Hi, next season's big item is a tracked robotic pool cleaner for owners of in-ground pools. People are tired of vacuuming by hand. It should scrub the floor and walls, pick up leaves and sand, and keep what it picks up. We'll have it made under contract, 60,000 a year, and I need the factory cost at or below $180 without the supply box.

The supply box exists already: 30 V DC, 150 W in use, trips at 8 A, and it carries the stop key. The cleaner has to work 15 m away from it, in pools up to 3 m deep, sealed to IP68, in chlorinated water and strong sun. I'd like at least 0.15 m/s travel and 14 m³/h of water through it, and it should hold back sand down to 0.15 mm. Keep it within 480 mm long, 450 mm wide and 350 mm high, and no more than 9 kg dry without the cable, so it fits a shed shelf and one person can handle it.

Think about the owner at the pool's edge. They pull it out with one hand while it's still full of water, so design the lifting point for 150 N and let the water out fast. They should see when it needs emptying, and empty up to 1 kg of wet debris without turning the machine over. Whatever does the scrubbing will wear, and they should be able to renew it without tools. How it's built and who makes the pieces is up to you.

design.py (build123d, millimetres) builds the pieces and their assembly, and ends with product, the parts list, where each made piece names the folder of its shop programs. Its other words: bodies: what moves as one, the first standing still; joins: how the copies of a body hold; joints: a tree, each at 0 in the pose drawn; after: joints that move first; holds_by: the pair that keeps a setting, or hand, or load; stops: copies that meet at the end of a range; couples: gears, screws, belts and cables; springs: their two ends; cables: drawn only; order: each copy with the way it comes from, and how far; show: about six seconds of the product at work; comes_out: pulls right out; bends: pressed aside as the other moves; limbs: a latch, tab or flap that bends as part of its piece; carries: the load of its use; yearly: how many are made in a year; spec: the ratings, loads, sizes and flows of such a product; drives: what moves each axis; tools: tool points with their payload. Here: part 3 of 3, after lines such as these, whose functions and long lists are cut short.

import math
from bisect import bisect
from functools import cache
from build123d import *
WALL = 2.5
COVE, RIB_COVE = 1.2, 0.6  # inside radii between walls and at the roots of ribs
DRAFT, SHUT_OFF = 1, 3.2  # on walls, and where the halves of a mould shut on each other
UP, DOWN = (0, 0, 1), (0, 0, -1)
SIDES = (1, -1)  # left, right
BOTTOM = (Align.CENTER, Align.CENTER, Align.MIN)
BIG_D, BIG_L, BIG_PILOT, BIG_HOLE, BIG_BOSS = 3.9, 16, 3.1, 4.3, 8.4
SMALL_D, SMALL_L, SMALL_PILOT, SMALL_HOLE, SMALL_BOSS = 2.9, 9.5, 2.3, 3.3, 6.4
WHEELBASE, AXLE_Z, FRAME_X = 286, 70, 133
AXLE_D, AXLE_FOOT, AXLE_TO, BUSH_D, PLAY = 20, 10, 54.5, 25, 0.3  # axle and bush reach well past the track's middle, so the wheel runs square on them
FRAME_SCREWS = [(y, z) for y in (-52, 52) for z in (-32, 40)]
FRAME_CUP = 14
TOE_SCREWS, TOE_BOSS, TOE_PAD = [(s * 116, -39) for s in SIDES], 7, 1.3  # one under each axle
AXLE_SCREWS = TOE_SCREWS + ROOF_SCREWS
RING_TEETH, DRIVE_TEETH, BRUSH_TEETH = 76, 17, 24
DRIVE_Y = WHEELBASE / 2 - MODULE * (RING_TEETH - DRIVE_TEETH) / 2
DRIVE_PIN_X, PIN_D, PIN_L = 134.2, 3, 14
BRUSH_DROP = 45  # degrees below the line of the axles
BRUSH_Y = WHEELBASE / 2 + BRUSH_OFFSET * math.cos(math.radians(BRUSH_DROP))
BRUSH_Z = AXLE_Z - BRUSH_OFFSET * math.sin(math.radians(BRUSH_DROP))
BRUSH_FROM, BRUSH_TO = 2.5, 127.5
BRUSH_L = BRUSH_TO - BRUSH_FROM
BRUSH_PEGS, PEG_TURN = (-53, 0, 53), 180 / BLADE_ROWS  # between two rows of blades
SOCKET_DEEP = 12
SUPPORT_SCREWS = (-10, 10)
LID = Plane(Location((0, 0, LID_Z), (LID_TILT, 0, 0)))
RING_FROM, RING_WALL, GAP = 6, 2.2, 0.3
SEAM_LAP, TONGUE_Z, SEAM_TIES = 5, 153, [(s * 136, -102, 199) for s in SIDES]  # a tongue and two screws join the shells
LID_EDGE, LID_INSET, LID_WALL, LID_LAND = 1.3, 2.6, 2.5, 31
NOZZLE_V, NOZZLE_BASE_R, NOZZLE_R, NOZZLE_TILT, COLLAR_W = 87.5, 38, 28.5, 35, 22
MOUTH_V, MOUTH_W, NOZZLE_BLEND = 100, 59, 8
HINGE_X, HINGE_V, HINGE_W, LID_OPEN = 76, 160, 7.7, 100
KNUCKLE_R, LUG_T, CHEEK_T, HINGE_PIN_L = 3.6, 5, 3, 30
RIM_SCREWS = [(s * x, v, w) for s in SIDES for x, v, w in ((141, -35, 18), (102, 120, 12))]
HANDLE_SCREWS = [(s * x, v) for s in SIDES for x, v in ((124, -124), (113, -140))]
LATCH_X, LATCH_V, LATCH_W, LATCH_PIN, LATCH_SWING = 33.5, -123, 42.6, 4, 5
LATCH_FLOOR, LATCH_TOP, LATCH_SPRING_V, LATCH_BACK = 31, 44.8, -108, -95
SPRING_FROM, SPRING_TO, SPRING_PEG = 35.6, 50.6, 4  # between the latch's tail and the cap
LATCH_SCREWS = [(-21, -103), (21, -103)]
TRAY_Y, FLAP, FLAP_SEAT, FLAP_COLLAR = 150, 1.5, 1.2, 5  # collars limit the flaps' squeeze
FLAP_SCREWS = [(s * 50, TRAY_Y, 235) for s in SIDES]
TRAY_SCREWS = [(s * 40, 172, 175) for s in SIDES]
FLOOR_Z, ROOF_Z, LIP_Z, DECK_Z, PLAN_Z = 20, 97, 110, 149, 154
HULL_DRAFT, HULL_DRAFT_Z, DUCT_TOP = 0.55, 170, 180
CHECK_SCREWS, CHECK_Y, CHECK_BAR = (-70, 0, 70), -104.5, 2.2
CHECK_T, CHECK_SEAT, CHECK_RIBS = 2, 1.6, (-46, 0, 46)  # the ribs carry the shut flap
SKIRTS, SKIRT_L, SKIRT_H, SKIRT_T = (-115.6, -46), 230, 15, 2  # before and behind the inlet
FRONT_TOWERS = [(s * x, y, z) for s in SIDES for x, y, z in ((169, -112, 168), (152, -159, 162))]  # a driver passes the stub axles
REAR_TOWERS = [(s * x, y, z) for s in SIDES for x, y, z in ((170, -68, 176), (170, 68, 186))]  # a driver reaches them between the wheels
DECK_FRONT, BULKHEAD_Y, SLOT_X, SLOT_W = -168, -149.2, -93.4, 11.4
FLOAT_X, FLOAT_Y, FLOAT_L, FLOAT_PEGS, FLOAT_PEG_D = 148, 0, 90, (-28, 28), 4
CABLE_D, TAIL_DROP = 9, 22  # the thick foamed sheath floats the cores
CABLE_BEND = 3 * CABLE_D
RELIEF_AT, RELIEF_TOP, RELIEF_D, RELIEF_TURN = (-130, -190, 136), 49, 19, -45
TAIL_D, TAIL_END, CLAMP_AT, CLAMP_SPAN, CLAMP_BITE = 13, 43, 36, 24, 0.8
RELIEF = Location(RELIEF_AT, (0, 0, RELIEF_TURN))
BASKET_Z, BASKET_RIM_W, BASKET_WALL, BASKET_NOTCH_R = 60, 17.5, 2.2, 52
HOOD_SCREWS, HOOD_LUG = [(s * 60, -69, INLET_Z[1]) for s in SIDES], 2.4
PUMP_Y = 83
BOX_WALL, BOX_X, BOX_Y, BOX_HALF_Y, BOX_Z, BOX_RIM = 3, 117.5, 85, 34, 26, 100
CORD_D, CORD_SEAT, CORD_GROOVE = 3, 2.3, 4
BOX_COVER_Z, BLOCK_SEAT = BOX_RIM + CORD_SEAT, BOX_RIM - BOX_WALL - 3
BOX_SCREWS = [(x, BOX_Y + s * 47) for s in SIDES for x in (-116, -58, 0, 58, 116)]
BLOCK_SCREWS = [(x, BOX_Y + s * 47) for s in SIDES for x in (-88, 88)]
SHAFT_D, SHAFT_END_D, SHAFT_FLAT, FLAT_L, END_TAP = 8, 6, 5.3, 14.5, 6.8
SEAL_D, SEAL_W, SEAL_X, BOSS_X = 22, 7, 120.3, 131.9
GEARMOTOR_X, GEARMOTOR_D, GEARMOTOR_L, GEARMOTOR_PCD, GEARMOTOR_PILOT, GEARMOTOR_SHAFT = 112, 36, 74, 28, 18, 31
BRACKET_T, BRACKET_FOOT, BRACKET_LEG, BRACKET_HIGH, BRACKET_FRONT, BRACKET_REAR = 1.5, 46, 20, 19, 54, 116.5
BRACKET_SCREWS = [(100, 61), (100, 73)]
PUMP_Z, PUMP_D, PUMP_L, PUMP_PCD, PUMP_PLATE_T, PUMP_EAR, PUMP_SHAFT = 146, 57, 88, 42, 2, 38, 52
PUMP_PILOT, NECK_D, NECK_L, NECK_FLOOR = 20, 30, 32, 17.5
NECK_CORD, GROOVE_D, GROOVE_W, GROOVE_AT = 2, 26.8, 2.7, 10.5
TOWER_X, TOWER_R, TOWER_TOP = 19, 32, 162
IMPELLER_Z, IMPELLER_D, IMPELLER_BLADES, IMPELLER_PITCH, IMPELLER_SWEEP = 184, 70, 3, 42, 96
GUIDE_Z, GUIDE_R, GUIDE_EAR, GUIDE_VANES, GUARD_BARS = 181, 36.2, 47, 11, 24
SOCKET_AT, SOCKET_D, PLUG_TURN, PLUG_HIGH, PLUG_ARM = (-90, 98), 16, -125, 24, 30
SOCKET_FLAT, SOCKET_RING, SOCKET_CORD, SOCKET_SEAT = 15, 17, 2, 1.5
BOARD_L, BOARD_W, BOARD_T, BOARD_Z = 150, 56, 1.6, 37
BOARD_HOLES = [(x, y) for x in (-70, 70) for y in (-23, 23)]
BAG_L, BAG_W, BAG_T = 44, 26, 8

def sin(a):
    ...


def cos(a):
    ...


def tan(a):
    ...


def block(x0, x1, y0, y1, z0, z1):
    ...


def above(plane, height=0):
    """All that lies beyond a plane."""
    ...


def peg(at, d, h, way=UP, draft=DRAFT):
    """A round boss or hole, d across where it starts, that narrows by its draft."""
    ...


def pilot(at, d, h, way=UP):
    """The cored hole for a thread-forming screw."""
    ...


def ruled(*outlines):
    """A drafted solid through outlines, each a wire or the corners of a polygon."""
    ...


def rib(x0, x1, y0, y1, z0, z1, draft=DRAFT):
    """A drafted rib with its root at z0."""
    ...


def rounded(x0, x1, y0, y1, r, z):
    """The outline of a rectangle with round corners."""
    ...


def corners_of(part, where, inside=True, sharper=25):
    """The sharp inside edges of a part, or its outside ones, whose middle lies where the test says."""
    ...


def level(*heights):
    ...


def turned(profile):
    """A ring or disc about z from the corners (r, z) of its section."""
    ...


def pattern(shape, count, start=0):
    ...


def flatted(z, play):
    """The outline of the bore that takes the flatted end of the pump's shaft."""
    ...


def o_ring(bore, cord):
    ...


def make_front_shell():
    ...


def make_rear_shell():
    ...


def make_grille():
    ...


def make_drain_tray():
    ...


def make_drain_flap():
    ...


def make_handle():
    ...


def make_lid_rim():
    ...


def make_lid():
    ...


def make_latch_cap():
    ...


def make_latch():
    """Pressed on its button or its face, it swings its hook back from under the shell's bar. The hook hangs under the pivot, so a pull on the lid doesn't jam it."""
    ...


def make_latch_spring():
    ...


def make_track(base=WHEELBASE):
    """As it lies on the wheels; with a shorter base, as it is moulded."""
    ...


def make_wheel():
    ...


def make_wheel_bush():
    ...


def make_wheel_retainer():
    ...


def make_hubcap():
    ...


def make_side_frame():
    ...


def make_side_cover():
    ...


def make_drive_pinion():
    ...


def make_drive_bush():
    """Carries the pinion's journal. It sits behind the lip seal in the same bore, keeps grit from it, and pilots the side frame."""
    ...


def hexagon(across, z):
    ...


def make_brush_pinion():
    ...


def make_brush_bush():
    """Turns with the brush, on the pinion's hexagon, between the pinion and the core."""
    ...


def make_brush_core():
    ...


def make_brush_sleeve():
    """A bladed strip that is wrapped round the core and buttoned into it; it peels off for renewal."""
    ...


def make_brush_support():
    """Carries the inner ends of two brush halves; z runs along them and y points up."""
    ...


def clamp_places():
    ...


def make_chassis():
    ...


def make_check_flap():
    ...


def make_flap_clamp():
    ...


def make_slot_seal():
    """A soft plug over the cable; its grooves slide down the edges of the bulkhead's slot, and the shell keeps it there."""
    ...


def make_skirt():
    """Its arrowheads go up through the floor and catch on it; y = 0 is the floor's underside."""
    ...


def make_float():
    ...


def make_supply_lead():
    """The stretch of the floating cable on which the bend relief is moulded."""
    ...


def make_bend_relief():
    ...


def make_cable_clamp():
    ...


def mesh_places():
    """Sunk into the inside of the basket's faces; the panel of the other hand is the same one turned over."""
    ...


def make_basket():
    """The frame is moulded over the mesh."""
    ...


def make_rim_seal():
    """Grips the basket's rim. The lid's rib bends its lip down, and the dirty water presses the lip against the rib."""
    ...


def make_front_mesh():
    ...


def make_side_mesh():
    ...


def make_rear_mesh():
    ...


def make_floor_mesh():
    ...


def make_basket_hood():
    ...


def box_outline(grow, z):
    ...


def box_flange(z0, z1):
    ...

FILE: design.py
def make_motor_box():
    lean, flange = (BOX_RIM - BOX_Z) * tan(0.6), BOX_RIM - BOX_WALL
    with BuildPart() as box:
        add(ruled(box_outline(BOX_WALL - lean, BOX_Z), box_outline(BOX_WALL, BOX_RIM), box_outline(BOX_WALL, BOX_COVER_Z)))
        add(box_flange(flange, BOX_RIM))
        fillet(corners_of(box, level(flange)), COVE)
        add(ruled(*(box_outline(BOX_WALL + CORD_GROOVE + 1.8, z) for z in (BOX_RIM, BOX_COVER_Z))) - ruled(*(box_outline(BOX_WALL + CORD_GROOVE, z)
            for z in (BOX_RIM, BOX_COVER_Z))))  # outer lip of the seal's groove
        add([peg((*at, BOX_COVER_Z), BIG_BOSS + 0.2, 15, DOWN, 0.6) for at in BOX_SCREWS])
        add([peg((*at, BOX_COVER_Z), BIG_BOSS + 0.6, CORD_SEAT + BOX_WALL + 3, DOWN, 0.6) for at in BLOCK_SCREWS])
        for s in SIDES:
            add(peg((s * (BOX_X + 1), DRIVE_Y, AXLE_Z), SEAL_D + 6, BOSS_X - BOX_X - 1, (s, 0, 0)))
        add(ruled(box_outline(-lean, BOX_Z + BOX_WALL), box_outline(0, BOX_COVER_Z)), mode=Mode.SUBTRACT)
        fillet(corners_of(box, lambda at: level(BOX_Z + BOX_WALL)(at) or abs(at.Z - AXLE_Z) < SEAL_D), COVE)
        seat = turned([(0, BOX_X - 2), (GEARMOTOR_PILOT / 2 + 0.05, BOX_X - 2), (GEARMOTOR_PILOT / 2 + 0.05, SEAL_X), (SEAL_D / 2, SEAL_X), (SEAL_D / 2, SEAL_X + SEAL_W),
                       (SEAL_D / 2 + 0.045, BOSS_X - 0.6), (SEAL_D / 2 + 0.4, BOSS_X), (0, BOSS_X)])  # the gearmotor's pilot, an 8 x 22 x 7 lip seal and the drive bush
        add([Plane((0, DRIVE_Y, AXLE_Z), z_dir=(s, 0, 0)).location * seat for s in SIDES], mode=Mode.SUBTRACT)
        posts = [(s * x, y, BRACKET_FOOT) for s in SIDES for x, y in BRACKET_SCREWS] + [(x, BOX_Y + y, BOARD_Z) for x, y in BOARD_HOLES]
        add([peg(at, SMALL_BOSS, at[2] - BOX_Z - 2, DOWN, -DRAFT) for at in posts])
        fence = [(-BAG_L / 2 - e, BAG_L / 2 + e, BOX_Y - BAG_W / 2 - e, BOX_Y + BAG_W / 2 + e) for e in (1.8, 0.3)]  # round the desiccant
        add(rib(*fence[0], BOX_Z + BOX_WALL, BOARD_Z - 3) - rib(*fence[1], BOARD_Z - 3, BOX_Z + BOX_WALL))
        add([pilot(at, SMALL_PILOT, at[2] - BOX_Z - 2.4, DOWN) for at in posts], mode=Mode.SUBTRACT)
        add([pilot((*at, BOX_COVER_Z), BIG_PILOT, 16, DOWN) for at in BOX_SCREWS], mode=Mode.SUBTRACT)
        add([peg((*at, BOX_COVER_Z), BIG_HOLE + 0.2, 16, DOWN, 0.65) for at in BLOCK_SCREWS], mode=Mode.SUBTRACT)
    return box.part


def pump_tower(inset):
    def outline(r, z):
        return rounded(-TOWER_X - r, TOWER_X + r, PUMP_Y - r, PUMP_Y + r, r - 2, z)
    r = TOWER_R + BOX_WALL - inset
    return ruled(outline(r, BOX_COVER_Z - bool(inset)), outline(r - 0.8, TOWER_TOP + BOX_WALL - inset))


def socket_flat(grow, z0, z1):
    """Keeps the socket from turning in its hole."""
    return block(-SOCKET_D, SOCKET_D, SOCKET_FLAT - SOCKET_D / 2 + grow, SOCKET_D, z0, z1)


def make_box_cover():
    plate = PUMP_Z + PUMP_PLATE_T
    with BuildPart() as cover:
        add([box_flange(BOX_COVER_Z, BOX_COVER_Z + BOX_WALL), pump_tower(0)])
        top = BOX_COVER_Z + BOX_WALL
        inside = ruled(box_outline(2.6, top), box_outline(2.85, top + 14)) - rib(-45.3, 45.3, 30, 72, top, top + 14, 0.6)
        outside = ruled(box_outline(5.4, top), box_outline(5.15, top + 14)) - rib(-42.85, 42.85, 30, 70, top + 14, top, 0.6)
        add(outside - inside)  # holds the seal down between the screws; in front it runs into the tower
        fillet(corners_of(cover, lambda at: at.Z < top + 10), COVE)
        add([rib(s * 72 - 1, s * 72 + 1, BOX_Y - 38, BOX_Y + 38, top, top + 10) for s in SIDES])
        add([peg((s * GUIDE_EAR, PUMP_Y, GUIDE_Z), BIG_BOSS, GUIDE_Z - TOWER_TOP - 1, DOWN, -DRAFT) for s in SIDES])
        add(pump_tower(BOX_WALL), mode=Mode.SUBTRACT)
        fillet(corners_of(cover, level(TOWER_TOP)), COVE)
        add([peg((s * PUMP_EAR, PUMP_Y, plate), BIG_BOSS, TOWER_TOP - plate + 1, draft=-DRAFT) for s in SIDES])
        add(peg((0, PUMP_Y, plate + 4), NECK_D + 5.6, TOWER_TOP - plate - 3, draft=-DRAFT))
        fillet(corners_of(cover, lambda at: level(TOWER_TOP)(at) and math.hypot(at.X, at.Y - PUMP_Y) < NECK_D), COVE)
        add(Pos(0, PUMP_Y) * turned([(0, plate + 4), (NECK_D / 2 + 0.8, plate + 4), (NECK_D / 2 + 0.14, plate + 6), (NECK_D / 2 + 0.04, TOWER_TOP + BOX_WALL),
                                     (0, TOWER_TOP + BOX_WALL)]), mode=Mode.SUBTRACT)  # the pump's neck passes with its O-ring
        add([pilot((s * PUMP_EAR, PUMP_Y, plate), BIG_PILOT, 14.8) for s in SIDES], mode=Mode.SUBTRACT)
        add([pilot((s * GUIDE_EAR, PUMP_Y, GUIDE_Z), BIG_PILOT, 16, DOWN) for s in SIDES], mode=Mode.SUBTRACT)
        with BuildSketch(Plane.XY.offset(BOX_COVER_Z)):
            with Locations(*BOX_SCREWS, *BLOCK_SCREWS):
                Circle(BIG_HOLE / 2)
        extrude(amount=BOX_WALL, mode=Mode.SUBTRACT)
        add(Pos(*SOCKET_AT, BOX_COVER_Z) * peg((0, 0, 0), SOCKET_D + 0.2, BOX_WALL, draft=0) - Pos(SOCKET_AT) * socket_flat(0.1, 0, top), mode=Mode.SUBTRACT)  # M16 panel socket
    return cover.part


def make_box_seal():
    """A round cord ring, as it lies in its groove before it is squeezed."""
    with BuildPart() as ring:
        with BuildSketch(Plane.XZ.offset(-BOX_Y)):
            with Locations((BOX_X + BOX_WALL + CORD_GROOVE / 2, 0)):
                Circle(CORD_D / 2)
        sweep(path=box_outline(BOX_WALL + CORD_GROOVE / 2, 0))
    return ring.part


def make_left_motor_bracket():
    """Left hand; x = 0 is the face on the gearmotor, z = 0 its foot."""
    t, high = BRACKET_T, AXLE_Z - BRACKET_FOOT
    with BuildPart() as bracket:
        with BuildSketch(Plane.XZ.offset(-BRACKET_FRONT)) as section:
            Polygon((-BRACKET_LEG, 0), (t, 0), (t, high + BRACKET_HIGH), (0, high + BRACKET_HIGH), (0, t), (-BRACKET_LEG, t), align=None)
            fillet([v for v in section.vertices() if abs(v.X) < 0.1 and v.Y < 2], t)
            fillet([v for v in section.vertices() if v.X > 1 and v.Y < 0.1], 2 * t)
        extrude(amount=BRACKET_FRONT - BRACKET_REAR)
        fillet([e for e in bracket.edges() if abs(e.length - t) < 0.01 and (e.center().Z > high or e.center().X < 1 - BRACKET_LEG)], 2)
        with BuildSketch(Plane.YZ):
            with Locations((DRIVE_Y, high)):
                Circle(GEARMOTOR_PILOT / 2 + 0.1)
                with PolarLocations(GEARMOTOR_PCD / 2, 4, 45):
                    Circle(1.7)
        extrude(amount=t, mode=Mode.SUBTRACT)
        add([peg((x - GEARMOTOR_X, y, 0), SMALL_HOLE, t, draft=0) for x, y in BRACKET_SCREWS], mode=Mode.SUBTRACT)
    return bracket.part


def make_right_motor_bracket():
    with BuildPart() as bracket:
        add(mirror(make_left_motor_bracket(), Plane.YZ, mode=Mode.PRIVATE))
    return bracket.part


def make_pump_plate():
    with BuildPart() as plate:
        with BuildSketch():
            RectangleRounded(2 * PUMP_EAR + 14, 44, 10)
            Circle(NECK_D / 2 + 0.1, mode=Mode.SUBTRACT)
            with PolarLocations(PUMP_PCD / 2, 4, 45):
                Circle(2.25, mode=Mode.SUBTRACT)
            with PolarLocations(PUMP_EAR, 2):
                Circle(BIG_HOLE / 2, mode=Mode.SUBTRACT)
        extrude(amount=PUMP_PLATE_T)
    return plate.part


def make_pump_neck():
    """Sits on the motor's pilot and holds its two lip seals. Its top stands in the pump's stream and sheds the motor's 23 W at about 1 K/W."""
    r = NECK_D / 2
    with BuildPart() as neck:
        with BuildSketch(Plane.XZ):
            Polygon((PUMP_PILOT / 2, 0), (r, 0), (r, GROOVE_AT), (GROOVE_D / 2, GROOVE_AT), (GROOVE_D / 2, GROOVE_AT + GROOVE_W), (r, GROOVE_AT + GROOVE_W),
                    (r, NECK_L - 1), (r - 1, NECK_L), (SEAL_D / 2 + 0.5, NECK_L), (SEAL_D / 2, NECK_L - 0.5), (SEAL_D / 2, NECK_FLOOR), (PUMP_PILOT / 2, NECK_FLOOR), align=None)
        revolve(axis=Axis.Z)
    return neck.part


def impeller_blade(under, over, grow=0.0, lean=0.0):
    """One left-hand helical blade; under and over are its faces, from its middle. With lean it is the room under a blade, which flares at its tip and high end."""
    def section(a):
        z, tip, flare = 8 - IMPELLER_PITCH * a / 360, IMPELLER_D / 2 + grow, (over - under) * tan(lean)
        corners = []
        for r, dz, more in ((8, under, flare), (tip + flare, under, flare), (tip, over, 0), (8, over, 0)):
            back = (0.5 - a / IMPELLER_SWEEP) * (0.5 * bool(lean) + more)
            corners.append((r * cos(a) + back * sin(a), r * sin(a) - back * cos(a), z + dz))
        return Wire.make_polygon(corners)
    return Solid.make_loft([section(IMPELLER_SWEEP * k / 6) for k in range(-3, 4)])


def make_impeller():
    end = PUMP_Z + PUMP_SHAFT - IMPELLER_Z
    with BuildPart() as impeller:
        add(peg((0, 0, 0), 21.6, end + 6, draft=1.5))
        add(pattern(impeller_blade(-30, 0, lean=SHUT_OFF) & peg((0, 0, 0), 21.8, 15, draft=-1.5), IMPELLER_BLADES))  # under each blade the hub's draft runs the other way
        add(pattern(impeller_blade(-1.1, 1.1), IMPELLER_BLADES))
        add(turned([(0, end + 2.5), (5.4, end + 2.5), (5.6, 2.5), (8.1, 2.5), (8.3, end + 6), (0, end + 6)]), mode=Mode.SUBTRACT)
        add([ruled(flatted(0, 0.3), flatted(1.5, 0.13), flatted(end, 0.01)), peg((0, 0, end), 3.4, 3, draft=0)], mode=Mode.SUBTRACT)
    return impeller.part


def guide_tube(inset):
    r, top = GUIDE_R + 2.2 - inset, 275 - GUIDE_Z
    return turned([(0, -bool(inset)), (r + 3 + 0.6 * bool(inset), -bool(inset)), (r, 5), (r - 1.1, top), (0, top)])


def guide_top():
    return Plane(Pos(0, -PUMP_Y, -GUIDE_Z) * LID.location).offset(COLLAR_W - 1)


def make_flow_guide():
    """Shrouds the impeller; its vanes straighten the jet, and they and the bars round the inlet keep fingers out."""
    low = 58
    with BuildPart() as guide:
        add(guide_tube(0))
        with BuildSketch():
            SlotCenterToCenter(2 * GUIDE_EAR, 12)
            with PolarLocations(GUIDE_EAR, 2):
                Circle(BIG_HOLE / 2, mode=Mode.SUBTRACT)
        extrude(amount=3)
        add(guide_tube(2.2), mode=Mode.SUBTRACT)
        add([*pattern(rib(8.5, GUIDE_R + 0.4, -1, 1, 92, low, 0.6), GUIDE_VANES), rib(-1, 1, -9, 9, 92, low, 0.6)])
        add([turned([(r - 0.7, low), (r + 0.7, low), (r + 1.05, 92), (r - 1.05, 92)]) for r in (9, 23)])
        add(above(guide_top()), mode=Mode.SUBTRACT)
        add(pattern(rib(GUIDE_R + 3.3, GUIDE_R + 5.1, -1.2, 1.2, 0, TOWER_TOP + BOX_WALL + 1 - GUIDE_Z, 0.6), GUARD_BARS, 180 / GUARD_BARS))
    return guide.part


def make_control_board():
    with BuildPart() as board:
        with BuildSketch():
            RectangleRounded(BOARD_L, BOARD_W, 3)
            with Locations(*BOARD_HOLES):
                Circle(1.6, mode=Mode.SUBTRACT)
        extrude(amount=BOARD_T)
    return board.part


# ---------------------------------------------------------------- bought parts

def pan_screw(d, length, head, high, point):
    with BuildPart() as screw:
        with BuildSketch(Plane.XZ) as half:
            Polygon((0, high), (0, -length), (d * (0.1 if point else 0.38), -length), (d / 2, -length + (0.8 if point else 0.12) * d),
                    (d / 2, 0), (head / 2, 0), (head / 2, high), align=None)
            fillet(half.vertices().group_by(Axis.Y)[-1].sort_by(Axis.X)[-1], 0.45 * high)
        revolve(axis=Axis.Z)
        with BuildSketch(Plane.XY.offset(high)):
            Rectangle(0.55 * head, 0.22 * d)
            Rectangle(0.22 * d, 0.55 * head)
        extrude(amount=-0.6 * high, mode=Mode.SUBTRACT)
    return screw.part


def make_screw():
    return pan_screw(BIG_D, BIG_L, 7.4, 3.2, True)


def make_long_screw():
    return pan_screw(BIG_D, 25, 7.4, 3.2, True)


def make_small_screw():
    return pan_screw(SMALL_D, SMALL_L, 5.5, 2.4, True)


def make_machine_screw():
    return pan_screw(3, 8, 5.6, 2.4, False)


def make_pump_screw():
    return pan_screw(4, 8, 8, 3.1, False)


def make_spring_pin():
    """ISO 8752, as it sits in its hole."""
    with BuildPart() as pin:
        Cylinder(PIN_D / 2, PIN_L, align=BOTTOM)
        chamfer(pin.edges().filter_by(GeomType.CIRCLE), 0.3)
        Cylinder(PIN_D / 2 - 0.6, PIN_L, align=BOTTOM, mode=Mode.SUBTRACT)
        add(block(-0.18, 0.18, -PIN_D, 0, 0, PIN_L), mode=Mode.SUBTRACT)
    return pin.part


def make_hinge_pin():
    with BuildPart() as pin:
        Cylinder(PIN_D / 2, HINGE_PIN_L, align=BOTTOM)
        chamfer(pin.edges().filter_by(GeomType.CIRCLE), 0.3)
    return pin.part


def make_neck_ring():
    return o_ring(GROOVE_D - 0.3, NECK_CORD)


def make_socket_ring():
    return o_ring(SOCKET_RING, SOCKET_CORD)


def make_lip_seal():
    r, h, w = SHAFT_D / 2, (SEAL_D - SHAFT_D) / 2, SEAL_W
    ring = [(0.93, 0), (1, 0.1), (1, 0.9), (0.93, 1), (0.76, 1), (0.72, 0.95), (0.72, 0.28)]
    lip = [(0.3, 0.28), (0.25, 0.42), (0.3, 0.56), (0.3, 0.76), (0.36, 0.8), (0.36, 0.88), (0.3, 0.95), (0.23, 0.95), (0, 0.72), (0.16, 0.32), (0, 0.14), (0, 0.08), (0.22, 0)]
    with BuildPart() as seal:
        with BuildSketch(Plane.XZ):
            Polygon(*[(r + a * h, b * w) for a, b in ring], *[(r + a * w, b * w) for a, b in lip], align=None)
        revolve(axis=Axis.Z)
    return seal.part


def motor(d, length, pilot, pilot_h, pcd, thread, seams):
    """A motor's can below z = 0, with its pilot, tapped holes and two terminals."""
    with BuildPart() as can:
        add(peg((0, 0, -length), d, length, draft=0))
        chamfer(can.edges().filter_by(GeomType.CIRCLE), 0.8)
        add([turned([(d / 2 - 0.4, -z), (d, -z), (d, 0.6 - z), (d / 2 - 0.4, 0.6 - z)]) for z in seams], mode=Mode.SUBTRACT)
        add([peg((0, 0, 0), pilot, pilot_h, draft=0), peg((0, 0, -length), d / 3, 2, DOWN, 0)])
        chamfer(can.edges().group_by(Axis.Z)[-1], 0.4)
        with PolarLocations(pcd / 2, 4, 45):
            Cylinder(thread / 2, 8, align=(Align.CENTER, Align.CENTER, Align.MAX), mode=Mode.SUBTRACT)
        with Locations((0, 0, -length - 2)), PolarLocations(d / 3, 2):
            Box(0.6, 3, 4)
        add(peg((0, 0, -8), SHAFT_D + 0.1, 20, draft=0), mode=Mode.SUBTRACT)
    return can.part


def motor_shaft(length, end_d, end_l):
    """A 15 degree cone leads the seal's lips from its end onto it; the end is tapped M3."""
    cone = (SHAFT_D - end_d) / 2 / tan(15)
    end = [(end_d / 2, length - end_l), (end_d / 2, length - 0.3), (end_d / 2 - 0.3, length)] if end_l else [(end_d / 2, length)]
    return turned([(0, -7.8), (SHAFT_D / 2, -7.8), (SHAFT_D / 2, length - end_l - cone), *end, (1.5, length), (1.5, length - END_TAP), (0, length - END_TAP)])


def make_gearmotor():
    return motor(GEARMOTOR_D, GEARMOTOR_L, GEARMOTOR_PILOT, 8, GEARMOTOR_PCD, 3, (9, 34))


def make_gearmotor_shaft():
    """Its cross hole is countersunk; the seal goes on over a fitting sleeve."""
    r, hole = SHAFT_D / 2, PIN_D / 2 - 0.02
    with BuildPart() as shaft:
        add(motor_shaft(GEARMOTOR_SHAFT, SHAFT_D - 1.5, 0))
        add(Location((0, 0, DRIVE_PIN_X - GEARMOTOR_X), (0, 90, 0)) * turned(
            [(0, -r - 0.1), (hole + 0.7, -r - 0.1), (hole, 0.6 - r), (hole, r - 0.6), (hole + 0.7, r + 0.1), (0, r + 0.1)]), mode=Mode.SUBTRACT)
    return shaft.part


def make_pump_motor():
    return motor(PUMP_D, PUMP_L, PUMP_PILOT - 0.05, 8.7, PUMP_PCD, 4, (10, 76))


def make_pump_shaft():
    with BuildPart() as shaft:
        add(motor_shaft(PUMP_SHAFT, SHAFT_END_D, FLAT_L))
        add(block(SHAFT_FLAT - SHAFT_END_D / 2, SHAFT_D, -SHAFT_D, SHAFT_D, PUMP_SHAFT - FLAT_L, PUMP_SHAFT), mode=Mode.SUBTRACT)
    return shaft.part


def make_power_socket():
    """M16 x 1.5 with a flat in the panel, an O-ring under its flange, M12 x 1 for the plug's ring, and three solder ends."""
    with BuildPart() as socket:
        add([turned([(0, -11), (7.3, -11), (SOCKET_D / 2, -10.3), (SOCKET_D / 2, 0), (0, 0)]), ruled(hexagon(25, 0), hexagon(25, 4))])
        groove = turned([(r, z) for r, z in ((SOCKET_RING / 2 - 0.3, 0), (SOCKET_RING / 2 + 2.5, 0), (SOCKET_RING / 2 + 2.5, SOCKET_SEAT), (SOCKET_RING / 2 - 0.3, SOCKET_SEAT))])
        add([peg((0, 0, 4), 12, 9, DOWN, 0), groove, socket_flat(0, -11, 0)], mode=Mode.SUBTRACT)
        with Locations((0, 0, -12.5)), GridLocations(3, 0, 3, 1):
            Cylinder(0.8, 3)
    return socket.part


def make_power_plug():
    with BuildPart() as plug:
        add(turned([(0, -4.5), (5.6, -4.5), (6, -4.1), (6, 4), (10, 4), (10, 11), (9, 11.5), (9, PLUG_HIGH), (0, PLUG_HIGH)]))
        with Locations((0, 0, PLUG_HIGH)):
            Sphere(9.3)
        add(peg((0, 0, PLUG_HIGH), 17, PLUG_ARM, (1, 0, 0), 5))
        add(peg((PLUG_ARM, 0, PLUG_HIGH), CABLE_D + 0.1, 12, (-1, 0, 0), 0), mode=Mode.SUBTRACT)
    return plug.part


def make_socket_nut():
    with BuildPart() as nut:
        add(ruled(hexagon(20, 0), hexagon(20, 4)))
        Cylinder(SOCKET_D / 2, 10, mode=Mode.SUBTRACT)
    return nut.part


def make_desiccant():
    with BuildPart() as bag:
        Box(BAG_L, BAG_W, BAG_T, align=BOTTOM)
        fillet(bag.edges(), 2)
    return bag.part


# ---------------------------------------------------------------- places

def facing(point, way):
    """The place of a screw whose head looks that way."""
    return Plane(point, z_dir=way).location


def on_lid(x, v, w):
    return tuple(LID.from_local_coords((x, v, w)))


SIDE = {s: Rot(0, 0, 90 - 90 * s) * Plane.YZ.location * Pos(0, AXLE_Z, FRAME_X) for s in SIDES}
CORNERS = [(s, end) for s in SIDES for end in (-1, 1)]  # left front, left rear, right front, right rear
CORNER_NAMES = ["left front", "left rear", "right front", "right rear"]
WHEELS = [SIDE[s] * Pos(s * end * WHEELBASE / 2, 0) for s, end in CORNERS]
PINIONS = [SIDE[s] * Pos(s * DRIVE_Y, 0) * Rot(0, 0, 90 + 90 * s) for s in SIDES]
GEARMOTORS = [place * Pos(0, 0, GEARMOTOR_X - FRAME_X) for place in PINIONS]


def brush_place(s, end):
    """Turned so that its pinion meshes with the wheel and its pegs look outward."""
    mesh, pegs = (-BRUSH_DROP, 22.5) if s * end > 0 else (180 + BRUSH_DROP, 157.5)
    phase, pitch = mesh * (1 - RING_TEETH / BRUSH_TEETH), 360 / BRUSH_TEETH
    return SIDE[s] * Pos(s * end * BRUSH_Y, BRUSH_Z - AXLE_Z) * Rot(0, 0, phase + pitch * round((pegs - phase) / pitch))


BRUSHES = [brush_place(*corner) for corner in CORNERS]
CORES = [place * Pos(0, 0, BRUSH_FROM + BRUSH_L / 2 - FRAME_X) for place in BRUSHES]
SLEEVES = [place * Rot(90 - 90 * s, 0, 0) * Rot(0, 0, -PEG_TURN) for place, (s, _) in zip(CORES, CORNERS)]
SUPPORTS = [Pos(0, end * BRUSH_Y, BRUSH_Z) * Plane.YZ.location for end in (-1, 1)]
PUMP = Pos(0, PUMP_Y, PUMP_Z)
HINGE_PINS = [facing(on_lid(s * (HINGE_X - HINGE_PIN_L / 2 + 0.8), HINGE_V, HINGE_W), (s, 0, 0)) for s in SIDES]  # against the edge that keeps it in
DRIVE_PINS = [facing((s * DRIVE_PIN_X, DRIVE_Y - PIN_L / 2, AXLE_Z), (0, 1, 0)) for s in SIDES]
SOCKET = Pos(*SOCKET_AT, BOX_COVER_Z + BOX_WALL)
POWER_PLUG = SOCKET * Rot(0, 0, PLUG_TURN)
LID_UP = tuple(LID.z_dir)
LID_DOWN = tuple(-LID.z_dir)
SHAFT_SEALS = [*(facing((s * SEAL_X, DRIVE_Y, AXLE_Z), (s, 0, 0)) for s in SIDES), *(PUMP * Pos(0, 0, NECK_FLOOR + k * SEAL_W) for k in range(2))]

SCREWS = {
    "Screw": {
        "pump plate": [facing((s * PUMP_EAR, PUMP_Y, PUMP_Z), DOWN) for s in SIDES],
        "box cover": [facing((*at, BOX_COVER_Z + BOX_WALL), UP) for at in BOX_SCREWS],
        "flow guide": [facing((s * GUIDE_EAR, PUMP_Y, GUIDE_Z + 3), UP) for s in SIDES],
        "cable clamp": [facing((x, y, z + 3), UP) for x, y, z in clamp_places()],
        "handle": [facing(on_lid(x, v, RING_FROM - WALL + 0.1), LID_DOWN) for x, v in HANDLE_SCREWS],
        "shell tie": [facing((x, y, z - WALL), DOWN) for x, y, z in SEAM_TIES],
        "front shell": [facing((x, y, z - WALL), DOWN) for x, y, z in FRONT_TOWERS],
        "rear shell": [facing((x, y, z - WALL), DOWN) for x, y, z in REAR_TOWERS],
        **{f"frame {s}": [SIDE[s] * Pos(y, z, FRAME_CUP) for y, z in FRAME_SCREWS] + [SIDE[s] * Pos(y, z, TOE_BOSS) for y, z in AXLE_SCREWS] for s in SIDES},
        "brush": [place * Pos(0, 0, BRUSH_TO - FRAME_X - SOCKET_DEEP + WALL) for place in BRUSHES],
        "wheel": [place * Pos(0, 0, AXLE_TO + WALL) for place in WHEELS]},
    "Long screw": {"motor block": [facing((*at, BOX_COVER_Z + BOX_WALL), UP) for at in BLOCK_SCREWS]},
    "Small screw": {
        "board": [facing((x, BOX_Y + y, BOARD_Z + BOARD_T), UP) for x, y in BOARD_HOLES],
        **{f"bracket {s}": [facing((s * x, y, BRACKET_FOOT + BRACKET_T), UP) for x, y in BRACKET_SCREWS] for s in SIDES},
        "brush support": [facing((0, end * BRUSH_Y + y, ROOF_Z + WALL), UP) for end in (-1, 1) for y in SUPPORT_SCREWS],
        "check flap": [facing((x, CHECK_Y, DUCT_TOP + CHECK_SEAT + CHECK_BAR), UP) for x in CHECK_SCREWS],
        "grille": [facing((x, y - WALL, z), (0, -1, 0)) for x, y, z in FLAP_SCREWS + TRAY_SCREWS],
        "hood": [facing((x, y, z + HOOD_LUG), UP) for x, y, z in HOOD_SCREWS],
        "rim": [facing(on_lid(x, v, w - 2), LID_DOWN) for x, v, w in RIM_SCREWS],
        "latch cap": [facing(on_lid(x, v, LATCH_FLOOR - LID_WALL), LID_DOWN) for x, v in LATCH_SCREWS]},
    "Machine screw": {
        **{f"gearmotor {s}": [place * Rot(0, 0, 45 + 90 * k) * Pos(GEARMOTOR_PCD / 2, 0, BRACKET_T) for k in range(4)] for s, place in zip(SIDES, GEARMOTORS)},
        "pinion": [place * Pos(0, 0, GEARMOTOR_SHAFT + 2.4) for place in GEARMOTORS],
        "impeller": [PUMP * Pos(0, 0, PUMP_SHAFT + 2.5)]},
    "Pump screw": {"pump motor": [PUMP * Rot(0, 0, 45 + 90 * k) * Pos(PUMP_PCD / 2, 0, PUMP_PLATE_T) for k in range(4)]},
}


def screw_places(kind):
    return [place for places in SCREWS[kind].values() for place in places]


def screws(job):
    """The names of the screws that do one job."""
    for kind, jobs in SCREWS.items():
        first = 1
        for name, places in jobs.items():
            if name == job:
                return [f"{kind}-{first + k}" for k in range(len(places))]
            first += len(places)


def copies(places, piece):
    return [place * piece for place in places]


if __name__ == "__main__":
    assembly = Compound(children=[
        make_chassis(),  # Chassis-1
        make_front_shell(),  # Front shell-1
        make_rear_shell(),  # Rear shell-1
        LID.location * make_handle(),  # Handle-1
        make_grille(),  # Grille-1
        make_drain_tray(),  # Drain tray-1
        Location((0, TRAY_Y + FLAP, 0), (90, 0, 0)) * make_drain_flap(),  # Drain flap-1
        LID.location * make_lid(),  # Lid-1
        LID.location * make_lid_rim(),  # Lid rim-1
        LID.location * make_latch(),  # Latch-1
        LID.location * make_latch_cap(),  # Latch cap-1
        LID.location * Pos(0, LATCH_SPRING_V, SPRING_FROM) * make_latch_spring(),  # Latch spring-1
        *copies(HINGE_PINS, make_hinge_pin()),  # Hinge pin
        *copies(DRIVE_PINS, make_spring_pin()),  # Spring pin
        *copies(SIDE.values(), make_side_frame()),  # Side frame
        *copies(SIDE.values(), make_side_cover()),  # Side cover
        *copies(SIDE.values(), make_track()),  # Track
        *copies(WHEELS, make_wheel()),  # Wheel
        *copies(WHEELS, make_wheel_bush()),  # Wheel bush
        *copies([place * Pos(0, 0, AXLE_TO) for place in WHEELS], make_wheel_retainer()),  # Wheel retainer
        *copies(WHEELS, make_hubcap()),  # Hubcap
        *copies(PINIONS, make_drive_pinion()),  # Drive pinion
        *copies(PINIONS, make_drive_bush()),  # Drive bush
        *copies(BRUSHES, make_brush_pinion()),  # Brush pinion
        *copies(BRUSHES, make_brush_bush()),  # Brush bush
        *copies(CORES, make_brush_core()),  # Brush core
        *copies(SLEEVES, make_brush_sleeve()),  # Brush sleeve
        *copies(SUPPORTS, make_brush_support()),  # Brush support
        Pos(0, 0, DUCT_TOP) * make_check_flap(),  # Check flap-1
        Pos(0, CHECK_Y, DUCT_TOP + CHECK_SEAT) * make_flap_clamp(),  # Flap clamp-1
        *copies([Location((0, y + SKIRT_T / 2, FLOOR_Z), (90, 0, 0)) for y in SKIRTS], make_skirt()),  # Skirt
        *copies([Location((s * FLOAT_X, FLOAT_Y, DECK_Z + WALL), (0, 0, 90 - 90 * s)) for s in SIDES], make_float()),  # Float
        RELIEF * make_supply_lead(),  # Supply lead-1
        RELIEF * make_bend_relief(),  # Bend relief-1
        RELIEF * Pos(0, CLAMP_AT, -TAIL_DROP) * make_cable_clamp(),  # Cable clamp-1
        Pos(SLOT_X, BULKHEAD_Y, RELIEF_AT[2] - TAIL_DROP + CABLE_D / 2 + 0.2) * make_slot_seal(),  # Slot seal-1
        make_basket(),  # Basket-1
        make_basket_hood(),  # Basket hood-1
        make_rim_seal(),  # Rim seal-1
        *copies(mesh_places()["front"], make_front_mesh()),  # Front mesh
        *copies(mesh_places()["side"], make_side_mesh()),  # Side mesh
        *copies(mesh_places()["rear"], make_rear_mesh()),  # Rear mesh
        *copies(mesh_places()["floor"], make_floor_mesh()),  # Floor mesh
        make_motor_box(),  # Motor box-1
        make_box_cover(),  # Box cover-1
        Pos(0, 0, BOX_RIM + CORD_SEAT / 2) * make_box_seal(),  # Box seal-1
        *copies(SHAFT_SEALS, make_lip_seal()),  # Lip seal
        Pos(GEARMOTOR_X, 0, BRACKET_FOOT) * make_left_motor_bracket(),  # Left motor bracket-1
        Pos(-GEARMOTOR_X, 0, BRACKET_FOOT) * make_right_motor_bracket(),  # Right motor bracket-1
        *copies(GEARMOTORS, make_gearmotor()),  # Gearmotor
        *copies(GEARMOTORS, make_gearmotor_shaft()),  # Gearmotor shaft
        PUMP * make_pump_motor(),  # Pump motor-1
        PUMP * make_pump_shaft(),  # Pump shaft-1
        PUMP * make_pump_plate(),  # Pump plate-1
        PUMP * make_pump_neck(),  # Pump neck-1
        PUMP * Pos(0, 0, GROOVE_AT + GROOVE_W / 2) * make_neck_ring(),  # Neck ring-1
        Pos(0, PUMP_Y, IMPELLER_Z) * make_impeller(),  # Impeller-1
        Pos(0, PUMP_Y, GUIDE_Z) * make_flow_guide(),  # Flow guide-1
        Pos(0, BOX_Y, BOARD_Z) * make_control_board(),  # Control board-1
        SOCKET * make_power_socket(),  # Power socket-1
        SOCKET * Pos(0, 0, SOCKET_SEAT / 2) * make_socket_ring(),  # Socket ring-1
        SOCKET * Pos(0, 0, -BOX_WALL - 4) * make_socket_nut(),  # Socket nut-1
        POWER_PLUG * make_power_plug(),  # Power plug-1
        Pos(0, BOX_Y, BOX_Z + BOX_WALL) * make_desiccant(),  # Desiccant-1
        *copies(screw_places("Screw"), make_screw()),  # Screw
        *copies(screw_places("Long screw"), make_long_screw()),  # Long screw
        *copies(screw_places("Small screw"), make_small_screw()),  # Small screw
        *copies(screw_places("Machine screw"), make_machine_screw()),  # Machine screw
        *copies(screw_places("Pump screw"), make_pump_screw()),  # Pump screw
    ])


# ---------------------------------------------------------------- the product

GREY, NAVY, BLACK, WHITE = "#9a9899 plastic", "#2c4272 plastic", "#242424 plastic", "white plastic"
MADE = {
    "Chassis": ("ABS", BLACK), "Front shell": ("ASA", GREY), "Rear shell": ("ASA", GREY), "Handle": ("ASA", NAVY), "Grille": ("ASA", NAVY),
    "Drain tray": ("PP", BLACK), "Drain flap": ("rubber EPDM", "black rubber"), "Lid": ("PC", "clear"), "Lid rim": ("ASA", NAVY),
    "Latch": ("acetal (POM)", BLACK), "Latch cap": ("ASA", "#1e50c8 plastic"), "Latch spring": ("stainless steel 316", "stainless steel"),
    "Side frame": ("PP-GF30", BLACK), "Side cover": ("ASA", GREY), "Track": ("TPU", "#2b2b2b rubber"), "Wheel": ("acetal (POM)", BLACK),
    "Wheel bush": ("acetal (POM)", WHITE), "Wheel retainer": ("acetal (POM)", WHITE), "Hubcap": ("PP", "#383838 plastic"),
    "Drive pinion": ("acetal (POM)", WHITE), "Drive bush": ("HDPE", WHITE), "Brush pinion": ("acetal (POM)", WHITE), "Brush bush": ("acetal (POM)", BLACK),
    "Brush core": ("PP", BLACK), "Brush sleeve": ("TPE", "#b4b4b6 plastic"), "Brush support": ("acetal (POM)", BLACK),
    "Check flap": ("rubber EPDM", "black rubber"), "Flap clamp": ("PP-GF30", BLACK), "Skirt": ("rubber EPDM", "black rubber"),
    "Float": ("foam", "white foam"), "Slot seal": ("TPE", "black rubber"), "Rim seal": ("TPE", "black rubber"),
    "Bend relief": ("TPU", "#242424 rubber"), "Cable clamp": ("PP-GF30", BLACK), "Basket": ("PP", BLACK), "Basket hood": ("PP", BLACK),
    "Front mesh": ("fabric", "white fabric"), "Side mesh": ("fabric", "white fabric"),
    "Rear mesh": ("fabric", "white fabric"), "Floor mesh": ("fabric", "white fabric"),
    "Motor box": ("PP-GF30", BLACK), "Box cover": ("PP-GF30", BLACK), "Left motor bracket": ("galvanised steel DX51D", "zinc steel"),
    "Right motor bracket": ("galvanised steel DX51D", "zinc steel"), "Pump plate": ("galvanised steel DX51D", "zinc steel"),
    "Pump neck": ("aluminium 6061-T6", "black anodised aluminium"), "Impeller": ("PP-GF30", BLACK), "Flow guide": ("PP", BLACK), "Control board": ("FR4", "green"),
}
GEARMOTOR = "planetary gear motor 36 mm, 24 V, 110 rpm, 1.2 N m, 1 A, short can, stainless shaft 8 x 31 with cross hole and coned end"
PUMP_MOTOR = "brushed DC motor 57 mm, 24 V, 2800 rpm, 0.25 N m, 4 A, ball bearings, stainless shaft 8 x 52 coned to a flatted 6 mm end"
POWER_SOCKET = "circular panel socket, 3 poles, 60 V, 10 A, IP68, M16 with flat and locknut"
STAINLESS = {"material": "stainless steel 316", "finish": "stainless steel"}
NBR = {"material": "rubber NBR", "finish": "black rubber"}


def thread(male, d, pitch, start, end, x=0, y=0):
    return {"male": male, "d": d, "pitch": pitch, "from": [x, y, start], "to": [x, y, end]}


def flange_threads(d, pitch, pcd):
    return [thread(False, d, pitch, 0, -8, pcd / 2 * cos(a), pcd / 2 * sin(a)) for a in range(45, 360, 90)]


BOUGHT = {
    "Screw": {"bought": "TAPPING 3.9x16", **STAINLESS}, "Long screw": {"bought": "TAPPING 3.9x25", **STAINLESS},
    "Small screw": {"bought": "TAPPING 2.9x9.5", **STAINLESS},
    "Machine screw": {"bought": "ISO7045 M3x8", **STAINLESS}, "Pump screw": {"bought": "ISO7045 M4x8", **STAINLESS},  # both go in with threadlocker
    "Spring pin": {"bought": "slotted spring pin ISO 8752 3 x 14, stainless", **STAINLESS, "grams": 0.5, "flexible": True},
    "Hinge pin": {"bought": "ISO2338 3x30", **STAINLESS},
    "Gearmotor": {"bought": GEARMOTOR, "material": "steel and zinc", "finish": "steel", "grams": 330, "threads": flange_threads(3, 0.5, GEARMOTOR_PCD)},
    "Gearmotor shaft": {"bought": GEARMOTOR, **STAINLESS, "grams": 14, "threads": [thread(False, 3, 0.5, GEARMOTOR_SHAFT, GEARMOTOR_SHAFT - END_TAP)]},
    "Pump motor": {"bought": PUMP_MOTOR, "material": "zinc steel", "finish": "black paint", "grams": 950, "threads": flange_threads(4, 0.7, PUMP_PCD)},
    "Pump shaft": {"bought": PUMP_MOTOR, **STAINLESS, "grams": 23, "threads": [thread(False, 3, 0.5, PUMP_SHAFT, PUMP_SHAFT - END_TAP)]},
    "Lip seal": {"bought": "rotary shaft seal 8 x 22 x 7, twin lip, nbr, stainless spring, for 1 bar, greased", **NBR, "grams": 5},
    "Box seal": {"bought": "O-ring 195 x 3, NBR 70", **NBR, "grams": 6},
    "Neck ring": {"bought": "O-ring 26.5 x 2, NBR 70", **NBR, "grams": 0.4}, "Socket ring": {"bought": "O-ring 17 x 2, NBR 70", **NBR, "grams": 0.2},
    "Power socket": {"bought": POWER_SOCKET, "material": "pa66", "finish": BLACK, "grams": 7,
                     "threads": [thread(True, SOCKET_D, 1.5, 0, -11), thread(False, 12, 1, 4, -5)]},
    "Socket nut": {"bought": POWER_SOCKET, "material": "pa66", "finish": BLACK, "grams": 1, "threads": [thread(False, SOCKET_D, 1.5, 4, 0)]},
    "Power plug": {"bought": "angled cable plug, 3 poles, 60 V, 10 A, IP68, on the floating supply lead", "material": "TPU",
                   "finish": BLACK, "grams": 22, "threads": [thread(True, 12, 1, 4, -4.5)]},
    "Supply lead": {"bought": "floating cable 2 x 1.5 + 0.25 mm2, 9 mm, foamed TPU sheath, 61 g/m, 19 m long", "material": "TPU", "finish": "grey rubber", "grams": 6},
    "Desiccant": {"bought": "silica gel bag 5 g", "material": "paper", "finish": "white", "grams": 5},
}


def hinge(name, at, axis=(1, 0, 0), on="body", **more):
    return {"name": name, "type": "hinge", "on": on, "moves": name, "at": list(at), "axis": list(axis), **more}


def put(names, way=None, travel=60, **more):
    names = [names] if isinstance(names, str) else names
    return {"put": names, **({"from": list(way), "travel": travel} if way else {}), **more}


def group(name, *steps):
    return {"group": name, "steps": list(steps)}


def outward(s):
    return (s, 0, 0)


def drive_steps(n, s, bracket):
    """A gearmotor on its bracket goes down into the box and outward through its wall. Its pilot centres the shaft before the seal goes on from outside."""
    way = outward(s)
    return [group(f"drive {n}", put([f"Gearmotor-{n}", f"Gearmotor shaft-{n}"]), put(bracket, way), put(screws(f"gearmotor {s}"), way)),
            put(f"@drive {n}", path=[[-26.5 * s, 0, 0], [0, 0, 90]]), put(screws(f"bracket {s}"), UP, 90),
            put(f"Lip seal-{n}", way), put(f"Spring pin-{n}", (0, 1, 0)), put(f"Drive bush-{n}", way)]


def frame_steps(n, s):
    """Brushes and frame of one side; the frame takes the drive bush, and so sets the motor block."""
    pair, way, steps = (2 * n - 1, 2 * n), outward(s), []
    for k in pair:
        steps += [group(f"brush {k}", put(f"Brush core-{k}"), put(f"Brush sleeve-{k}", in_place="wound")), put(f"@brush {k}", way, 150)]
    return steps + [group(f"frame {n}", put(f"Side frame-{n}"), put([f"Brush bush-{k}" for k in pair], outward(-s))),
                    put(f"@frame {n}", way), put(screws(f"frame {s}"), way)]


def side_steps(n, s):
    """Gears, wheels, track and cover of one side. The track is too short to slide on: it is wound on by turning the wheels."""
    pair, way = (2 * n - 1, 2 * n), outward(s)

    def both(name):
        return [f"{name}-{k}" for k in pair]
    steps = [put(both("Brush pinion"), way), put([screws("brush")[k - 1] for k in pair], way), put(f"Drive pinion-{n}", way), put(screws("pinion")[n - 1], way)]
    for k in pair:
        steps += [group(f"wheel {k}", put(f"Wheel-{k}"), put(f"Wheel bush-{k}", outward(-s))), put(f"@wheel {k}", way)]
    return steps + [put(both("Wheel retainer"), way), put([screws("wheel")[k - 1] for k in pair], way),
                    put(f"Track-{n}", in_place="wound"), put(both("Hubcap"), way), put(f"Side cover-{n}", way, 80)]


def lead(finish, *points):
    """A motor's lead from its plug on the board to its terminal."""
    return {"d": 1.8, "finish": finish, "through": [["body", list(at), list(way)] for at, way in points]}


# On the board: place, JST series, pitch and poles. No plug fits another's header.
PLUGS = {"supply": (-58, -21, "VH", 3.96, 3), "right": (-40, -21, "XH", 2.5, 3), "pump": (40, -21, "VH", 3.96, 2), "left": (56, -21, "XH", 2.5, 2)}


def plug_pin(name, k):
    x, y, _, pitch, poles = PLUGS[name]
    return (x + (k - (poles - 1) / 2) * pitch, BOX_Y + y, BOARD_Z + BOARD_T)


def motor_leads():
    out = []
    for k, colour in enumerate(("red plastic", "black plastic")):
        for s, name in zip(SIDES, ("left", "right")):
            x, y, z = plug_pin(name, k)
            tab = (s * (GEARMOTOR_X - GEARMOTOR_L - 3), DRIVE_Y + (2 * k - 1) * GEARMOTOR_D / 3, AXLE_Z - 1.5)
            out.append(lead(colour, ((x, y, z), UP), ((x, y + 7, z + 11), (0, 1, 0)), ((tab[0], tab[1] - 7, z + 11), (0, 1, 0)), (tab, UP)))
        x, y, z = plug_pin("pump", 1 - k)
        tab = ((1 - 2 * k) * PUMP_D / 3, PUMP_Y - 1.5, PUMP_Z - PUMP_L - 3)
        loop = [((x + 22, y + 3 * k, 62), (1, 0, 0.3)), ((x + 36, y + 3 * k, 76), UP), ((x + 18, y + 3 * k, 90), (-1, 0, 0)),
                ((38 - 3 * k, y - 3, 72), DOWN)]  # slack to lift the cover
        out.append(lead(colour, ((x, y, z), UP), *loop, ((tab[0] + 9, y + 3 * k, tab[2] - 2), (-1, 0.3, 0)), (tab, (0, 1, 0))))
    return out


def supply_cable():
    level, top = RELIEF_AT[2] - TAIL_DROP, BOX_COVER_Z + BOX_WALL

    def bend(a):
        """On the curve from the bend relief through the bulkhead's slot and past the duct's corner."""
        at = RELIEF * Pos(CABLE_BEND * (cos(a) - 1), TAIL_END + CABLE_BEND * sin(a), -TAIL_DROP)
        return tuple(at.position), (-sin(RELIEF_TURN + a), cos(RELIEF_TURN + a), 0)
    way = [bend(5), bend(45), bend(110), ((-124, -90, level), (0, 1, 0)), ((-118, -10, level + 6), (0, 1, 0.15)),
           ((-118, 45, top + PLUG_HIGH), (0, 1, 0)), *((tuple((POWER_PLUG * Pos(x, 0, PLUG_HIGH)).position), (-cos(PLUG_TURN), -sin(PLUG_TURN), 0))
                                                       for x in (PLUG_ARM, PLUG_ARM - 11))]
    x, y = SOCKET_AT

    def core(k):
        """240 long, in a loop in front of the gearmotor, so that it is plugged in with the cover lying beside the box."""
        lane, start = 3 * k, x + 3 * k - 3
        return [((start, y - 0.8, top - 13), (0, -1, 0)), ((start, y - 12 + lane, top - 13.5), (0, -1, 0)), ((-70, 72 + lane, 95), (1, 0, 0)),
                ((-40, 72 + lane, 84), DOWN), ((-58, 68 + lane, 72), (-1, 0, 0)), ((-90, 64 + lane, 64), (-1, 0, 0)), ((-103, 59 + lane, 76), UP),
                ((-86, 56 + lane, 88), (1, 0, 0)), ((-62 + lane, 58 + lane, 72), (0.3, 0, -1)), (plug_pin("supply", k), DOWN)]
    return [{"d": CABLE_D, "finish": "grey rubber", "through": [["body", list(at), list(d)] for at, d in way]},
            *(lead(colour, *core(k)) for k, colour in enumerate(("red plastic", "black plastic", "white plastic")))]


WHEEL_JOINTS = [f"{name} wheel" for name in CORNER_NAMES]
BRUSH_JOINTS = [f"{name} brush" for name in CORNER_NAMES]
HANDS = list(zip((1, 2), ("left", "right")))
DRIVE_RATIO = RING_TEETH / DRIVE_TEETH
MESHES = ["Front mesh-1", "Side mesh-1", "Side mesh-2", "Rear mesh-1", "Rear mesh-2", "Floor mesh-1"]

product = {
    "name": "Tracked robotic pool cleaner",
    "yearly": 60000,
    "pieces": {**{name: {"folder": name.lower().replace(" ", "_"), "material": material, "finish": finish} for name, (material, finish) in MADE.items()}, **BOUGHT},
    "bodies": {
        "body": ["Chassis-1"],
        **{joint: [f"Wheel-{k}", f"Wheel bush-{k}", f"Hubcap-{k}"] for k, joint in enumerate(WHEEL_JOINTS, 1)},
        **{joint: [f"Brush core-{k}", f"Brush sleeve-{k}", f"Brush bush-{k}", f"Brush pinion-{k}", screws("brush")[k - 1]]
           for k, joint in enumerate(BRUSH_JOINTS, 1)},
        **{f"{hand} pinion": [f"Drive pinion-{n}", f"Gearmotor shaft-{n}", f"Spring pin-{n}", screws("pinion")[n - 1]] for n, hand in HANDS},
        "impeller": ["Impeller-1", "Pump shaft-1", *screws("impeller")],
        "lid": ["Lid-1", "Lid rim-1", "Latch cap-1", "Latch spring-1", "Hinge pin-1", "Hinge pin-2", *screws("rim"), *screws("latch cap")],
        "latch": ["Latch-1"],
        "basket": ["Basket-1", "Basket hood-1", "Rim seal-1", *MESHES, *screws("hood")]},
    "joins": [
        *[join for k in range(1, 5) for join in ([f"Wheel bush-{k}", f"Wheel-{k}", "press"],
                                                 [f"Hubcap-{k}", f"Wheel-{k}", "snap"], [f"Brush sleeve-{k}", f"Brush core-{k}", "snap"])],
        *[join for n in (1, 2) for join in ([f"Side cover-{n}", f"Side frame-{n}", "snap"], [f"Hinge pin-{n}", "Lid rim-1", "snap"],
                                            [f"Lip seal-{n}", "Motor box-1", "press"], [f"Drive bush-{n}", "Motor box-1", "press"],
                                            [f"Lip seal-{n + 2}", "Pump neck-1", "press"], [f"Spring pin-{n}", f"Gearmotor shaft-{n}", "press"],
                                            [f"Skirt-{n}", "Chassis-1", "snap"], [f"Float-{n}", "Chassis-1", "press"])],
        ["Pump neck-1", "Pump motor-1", "glue"],  # retaining compound on the pilot; it carries the heat across
        ["Slot seal-1", "Chassis-1", "press"], ["Basket hood-1", "Basket-1", "snap"], ["Rim seal-1", "Basket-1", "press"],
        ["Bend relief-1", "Supply lead-1", "overmould"], *[["Basket-1", mesh, "overmould"] for mesh in MESHES]],
    "joints": [
        *[hinge(joint, place.position) for joint, place in zip(WHEEL_JOINTS + BRUSH_JOINTS + ["left pinion", "right pinion"], WHEELS + BRUSHES + PINIONS)],
        hinge("impeller", PUMP.position, UP),  # anticlockwise from above, it throws the water up, and its drag tightens the screw
        hinge("lid", on_lid(0, HINGE_V, HINGE_W), (-1, 0, 0), range=[0, LID_OPEN], after={"latch": LATCH_SWING}, holds_by="hand"),
        hinge("latch", on_lid(0, LATCH_V, LATCH_W), (1, 0, 0), "lid", range=[0, LATCH_SWING]),
        {"name": "basket", "type": "slide", "on": "body", "moves": "basket", "at": [0, 0, BASKET_Z], "axis": list(UP), "range": [0, 230],
         "comes_out": True, "holds_by": "hand", "after": {"latch": LATCH_SWING, "lid": LID_OPEN}}],
    "stops": [{"joint": "lid", "at": 0, "between": ["Lid-1", "Front shell-1"]},
              {"joint": "lid", "at": LID_OPEN, "between": ["Lid-1", "Rear shell-1"]}, {"joint": "latch", "at": 0, "between": ["Latch-1", "Lid-1"]},
              {"joint": "latch", "at": LATCH_SWING, "between": ["Latch-1", "Latch cap-1"]}, {"joint": "basket", "at": 0, "between": ["Basket-1", "Chassis-1"]}],
    "bends": [["Rim seal-1", "Lid-1"]],
    "limbs": [{"name": "check flap", "of": "Check flap-1", "box": [[-98, CHECK_Y + 7, -1], [98, -53, 3]],
               "at": [0, CHECK_Y + 7, DUCT_TOP + CHECK_T / 2], "axis": [1, 0, 0], "range": [0, 60]},
              {"name": "drain flap", "of": "Drain flap-1", "box": [[-79, 183, -1], [79, 229, 3]],
               "at": [0, TRAY_Y + FLAP / 2, 229], "axis": [1, 0, 0], "range": [0, 20]}],
    "couples": [
        *[{"follows": f"{hand} pinion", "drive": f"{hand} rear wheel", "ratio": DRIVE_RATIO, "between": [f"Drive pinion-{n}", f"Wheel-{2 * n}"]}
          for n, hand in HANDS],
        *[{"follows": f"{hand} front wheel", "drive": f"{hand} rear wheel", "between": [f"Wheel-{2 * n - 1}", f"Wheel-{2 * n}"], "belt": f"Track-{n}"}
          for n, hand in HANDS],
        *[{"follows": brush, "drive": wheel, "ratio": RING_TEETH / BRUSH_TEETH, "between": [f"Brush pinion-{k}", f"Wheel-{k}"]}
          for k, (brush, wheel) in enumerate(zip(BRUSH_JOINTS, WHEEL_JOINTS), 1)]],
    "drives": [
        *[{"joint": f"{hand} rear wheel", "by": [f"Gearmotor-{n}", f"Gearmotor shaft-{n}"], "rated": 4.8, "peak": 9, "speed": 147} for n, hand in HANDS],
        {"joint": "impeller", "by": ["Pump motor-1", "Pump shaft-1"], "rated": 0.25, "peak": 0.5, "speed": 16800}],
    "tools": [{"on": "Basket-1", "at": [0, 0, 140], "payload_kg": 1}],
    "springs": [{"copy": "Latch spring-1", "from": ["latch", list(on_lid(0, LATCH_SPRING_V, SPRING_FROM))],
                 "to": ["lid", list(on_lid(0, LATCH_SPRING_V, SPRING_TO))]}],
    # Supply: 30 V DC, 8 A from the poolside box, whose stop key and overload trip cut it.
    # The floating cable (plus and minus of 1.5 mm2, 0.44 ohm there and back; data of 0.25 mm2) is clamped in the bend relief and plugs into the motor box, whose socket is wired to J1.
    # It is 19 m long; only what lies inside the robot is drawn
    # With the pump held to 89 W the robot draws 5.0 A at the tracks' ratings, and 6.9 A with both tracks at their limit. The pump takes its peak only as it starts, with the tracks still: 7.2 A.
    # 5 V, 30 mA from the 60 V regulator U1, behind the fuse F1, feeds the gate driver U7; 3.3 V from U6 feeds the controller U2, the gyroscope and accelerometer U5 and the amplifier U8.
    # The suppressor D1 clamps the inlet under 49 V. The data line swings the full 30 V, so the 1.6 V along the minus core doesn't upset it.
    # Left and right gearmotor: 24 V by pulse width, 1 A rated, limited to 2 A, from the bridges U3 and U4 through J2 and J3, two leads each.
    # A shunt under each bridge shows a jam: the controller backs off, and then stops with a drive fault.
    # Pump motor: 24 V by pulse width, 4 A, from Q1 through J4, two leads; its shunt, read by the amplifier U8 at 0.2 V an ampere, limits it to 8 A and tells when it runs dry. Once it runs, the controller holds it to 89 W. No brakes, no encoders.
    # The thermistor under the pump motor stops the robot at 75 C.
    "cables": [*supply_cable(), *motor_leads()],

    "order": [
        put("Chassis-1"), put(["Skirt-1", "Skirt-2"], DOWN), put("Check flap-1", UP), put("Flap clamp-1", UP), put(screws("check flap"), UP),
        put(["Brush support-1", "Brush support-2"], DOWN, 100), put(screws("brush support"), UP, 100),
        group("motor block",
              put("Motor box-1"), put("Desiccant-1", UP, 90), put("Control board-1", UP, 90), put(screws("board"), UP, 90),
              *drive_steps(1, 1, "Left motor bracket-1"), *drive_steps(2, -1, "Right motor bracket-1"), put("Box seal-1", UP),
              group("cover", put("Box cover-1"), group("socket", put("Power socket-1"), put("Socket ring-1", DOWN)), put("@socket", UP), put("Socket nut-1", DOWN),
                    group("pump", put(["Pump motor-1", "Pump shaft-1"]), put("Pump plate-1", UP), put(screws("pump motor"), UP), put("Pump neck-1", UP),
                          put("Lip seal-3", UP), put("Lip seal-4", UP), put("Neck ring-1", UP)),
                    put("@pump", DOWN, 110), put(screws("pump plate"), DOWN, 110)),
              put("@cover", UP, 80), put(screws("box cover"), UP, 100), put("Impeller-1", UP),
              put(screws("impeller"), UP), put("Flow guide-1", UP), put(screws("flow guide"), UP, 110)),
        put("@motor block", UP, 170), *frame_steps(1, 1), *frame_steps(2, -1), put(screws("motor block"), UP, 180),
        put("Power plug-1", UP, 90), group("lead", put("Supply lead-1"), put("Bend relief-1", UP, 80)), put("@lead", UP, 100), put("Cable clamp-1", UP, 100),
        put(screws("cable clamp"), UP, 100), put("Slot seal-1", UP, 100), put(["Float-1", "Float-2"], UP),
        group("basket", put(MESHES), put("Basket-1", DOWN, 220), put("Basket hood-1", (0, -1, 0)), put(screws("hood"), UP), put("Rim seal-1", UP)),
        put("@basket", UP, 240),
        group("top",
              put("Lid-1"), put("Lid rim-1", LID_UP), put(screws("rim"), LID_DOWN),
              group("rear", put("Rear shell-1"), put("Grille-1", (0, 1, 0)), group("drain", put("Drain tray-1"), put("Drain flap-1", (0, 1, 0), 80)),
                    put("@drain", path=[[0, -8, -1], [0, -62, 0], [0, 0, -170]]), put(screws("grille"), (0, -1, 0), 280)),
              put("@rear", LID_DOWN, 100), put("Hinge pin-1", outward(1), 110), put("Hinge pin-2", outward(-1), 110),
              group("front", put("Front shell-1"), put("Handle-1", LID_UP), put(screws("handle"), LID_DOWN, 150)),
              put("@front", LID_DOWN, 100), put(screws("shell tie"), DOWN, 130),
              put("Latch-1", LID_UP, 80, turn={"at": list(on_lid(0, LATCH_V, LATCH_W)), "axis": [1, 0, 0], "angle": LATCH_SWING}),
              put("Latch spring-1", LID_UP), put("Latch cap-1", LID_UP), put(screws("latch cap"), LID_DOWN, 170)),
        put("@top", UP, 220),  # onto a bead of soft neutral silicone along the edges of the chassis's deck and bulkhead
        put(screws("front shell") + screws("rear shell"), DOWN, 190),
        *side_steps(1, 1), *side_steps(2, -1)],
    "show": [
        {"move": {"impeller": 360, "check flap": 60}, "seconds": 0.3},
        {"move": {"left rear wheel": 300, "right rear wheel": 300, "impeller": 3600}, "seconds": 2, "steady": True},
        {"move": {"left rear wheel": 450, "right rear wheel": 150, "impeller": 5400}, "seconds": 1, "steady": True},
        {"move": {"check flap": 0, "latch": LATCH_SWING}, "seconds": 0.3}, {"move": {"lid": LID_OPEN}, "seconds": 1.2}, {"move": {"basket": 130}, "seconds": 1.5}],
    "carries": [{"on": ["Basket-1"], "newtons": 20}],
    "spec": {"size": [400, 430, 320], "grams": 8000, "volts": 30, "watts": 150, "ip": 68,
             "loads": [{"on": "Handle-1", "newtons": 150, "way": list(UP)}],
             "flows": [{"of": "water", "bar": 0.1, "in": [0, -83, FLOOR_Z + 5], "out": list(on_lid(0, MOUTH_V - 3, MOUTH_W - 6)), "open": {"check flap": 60}}]},
}
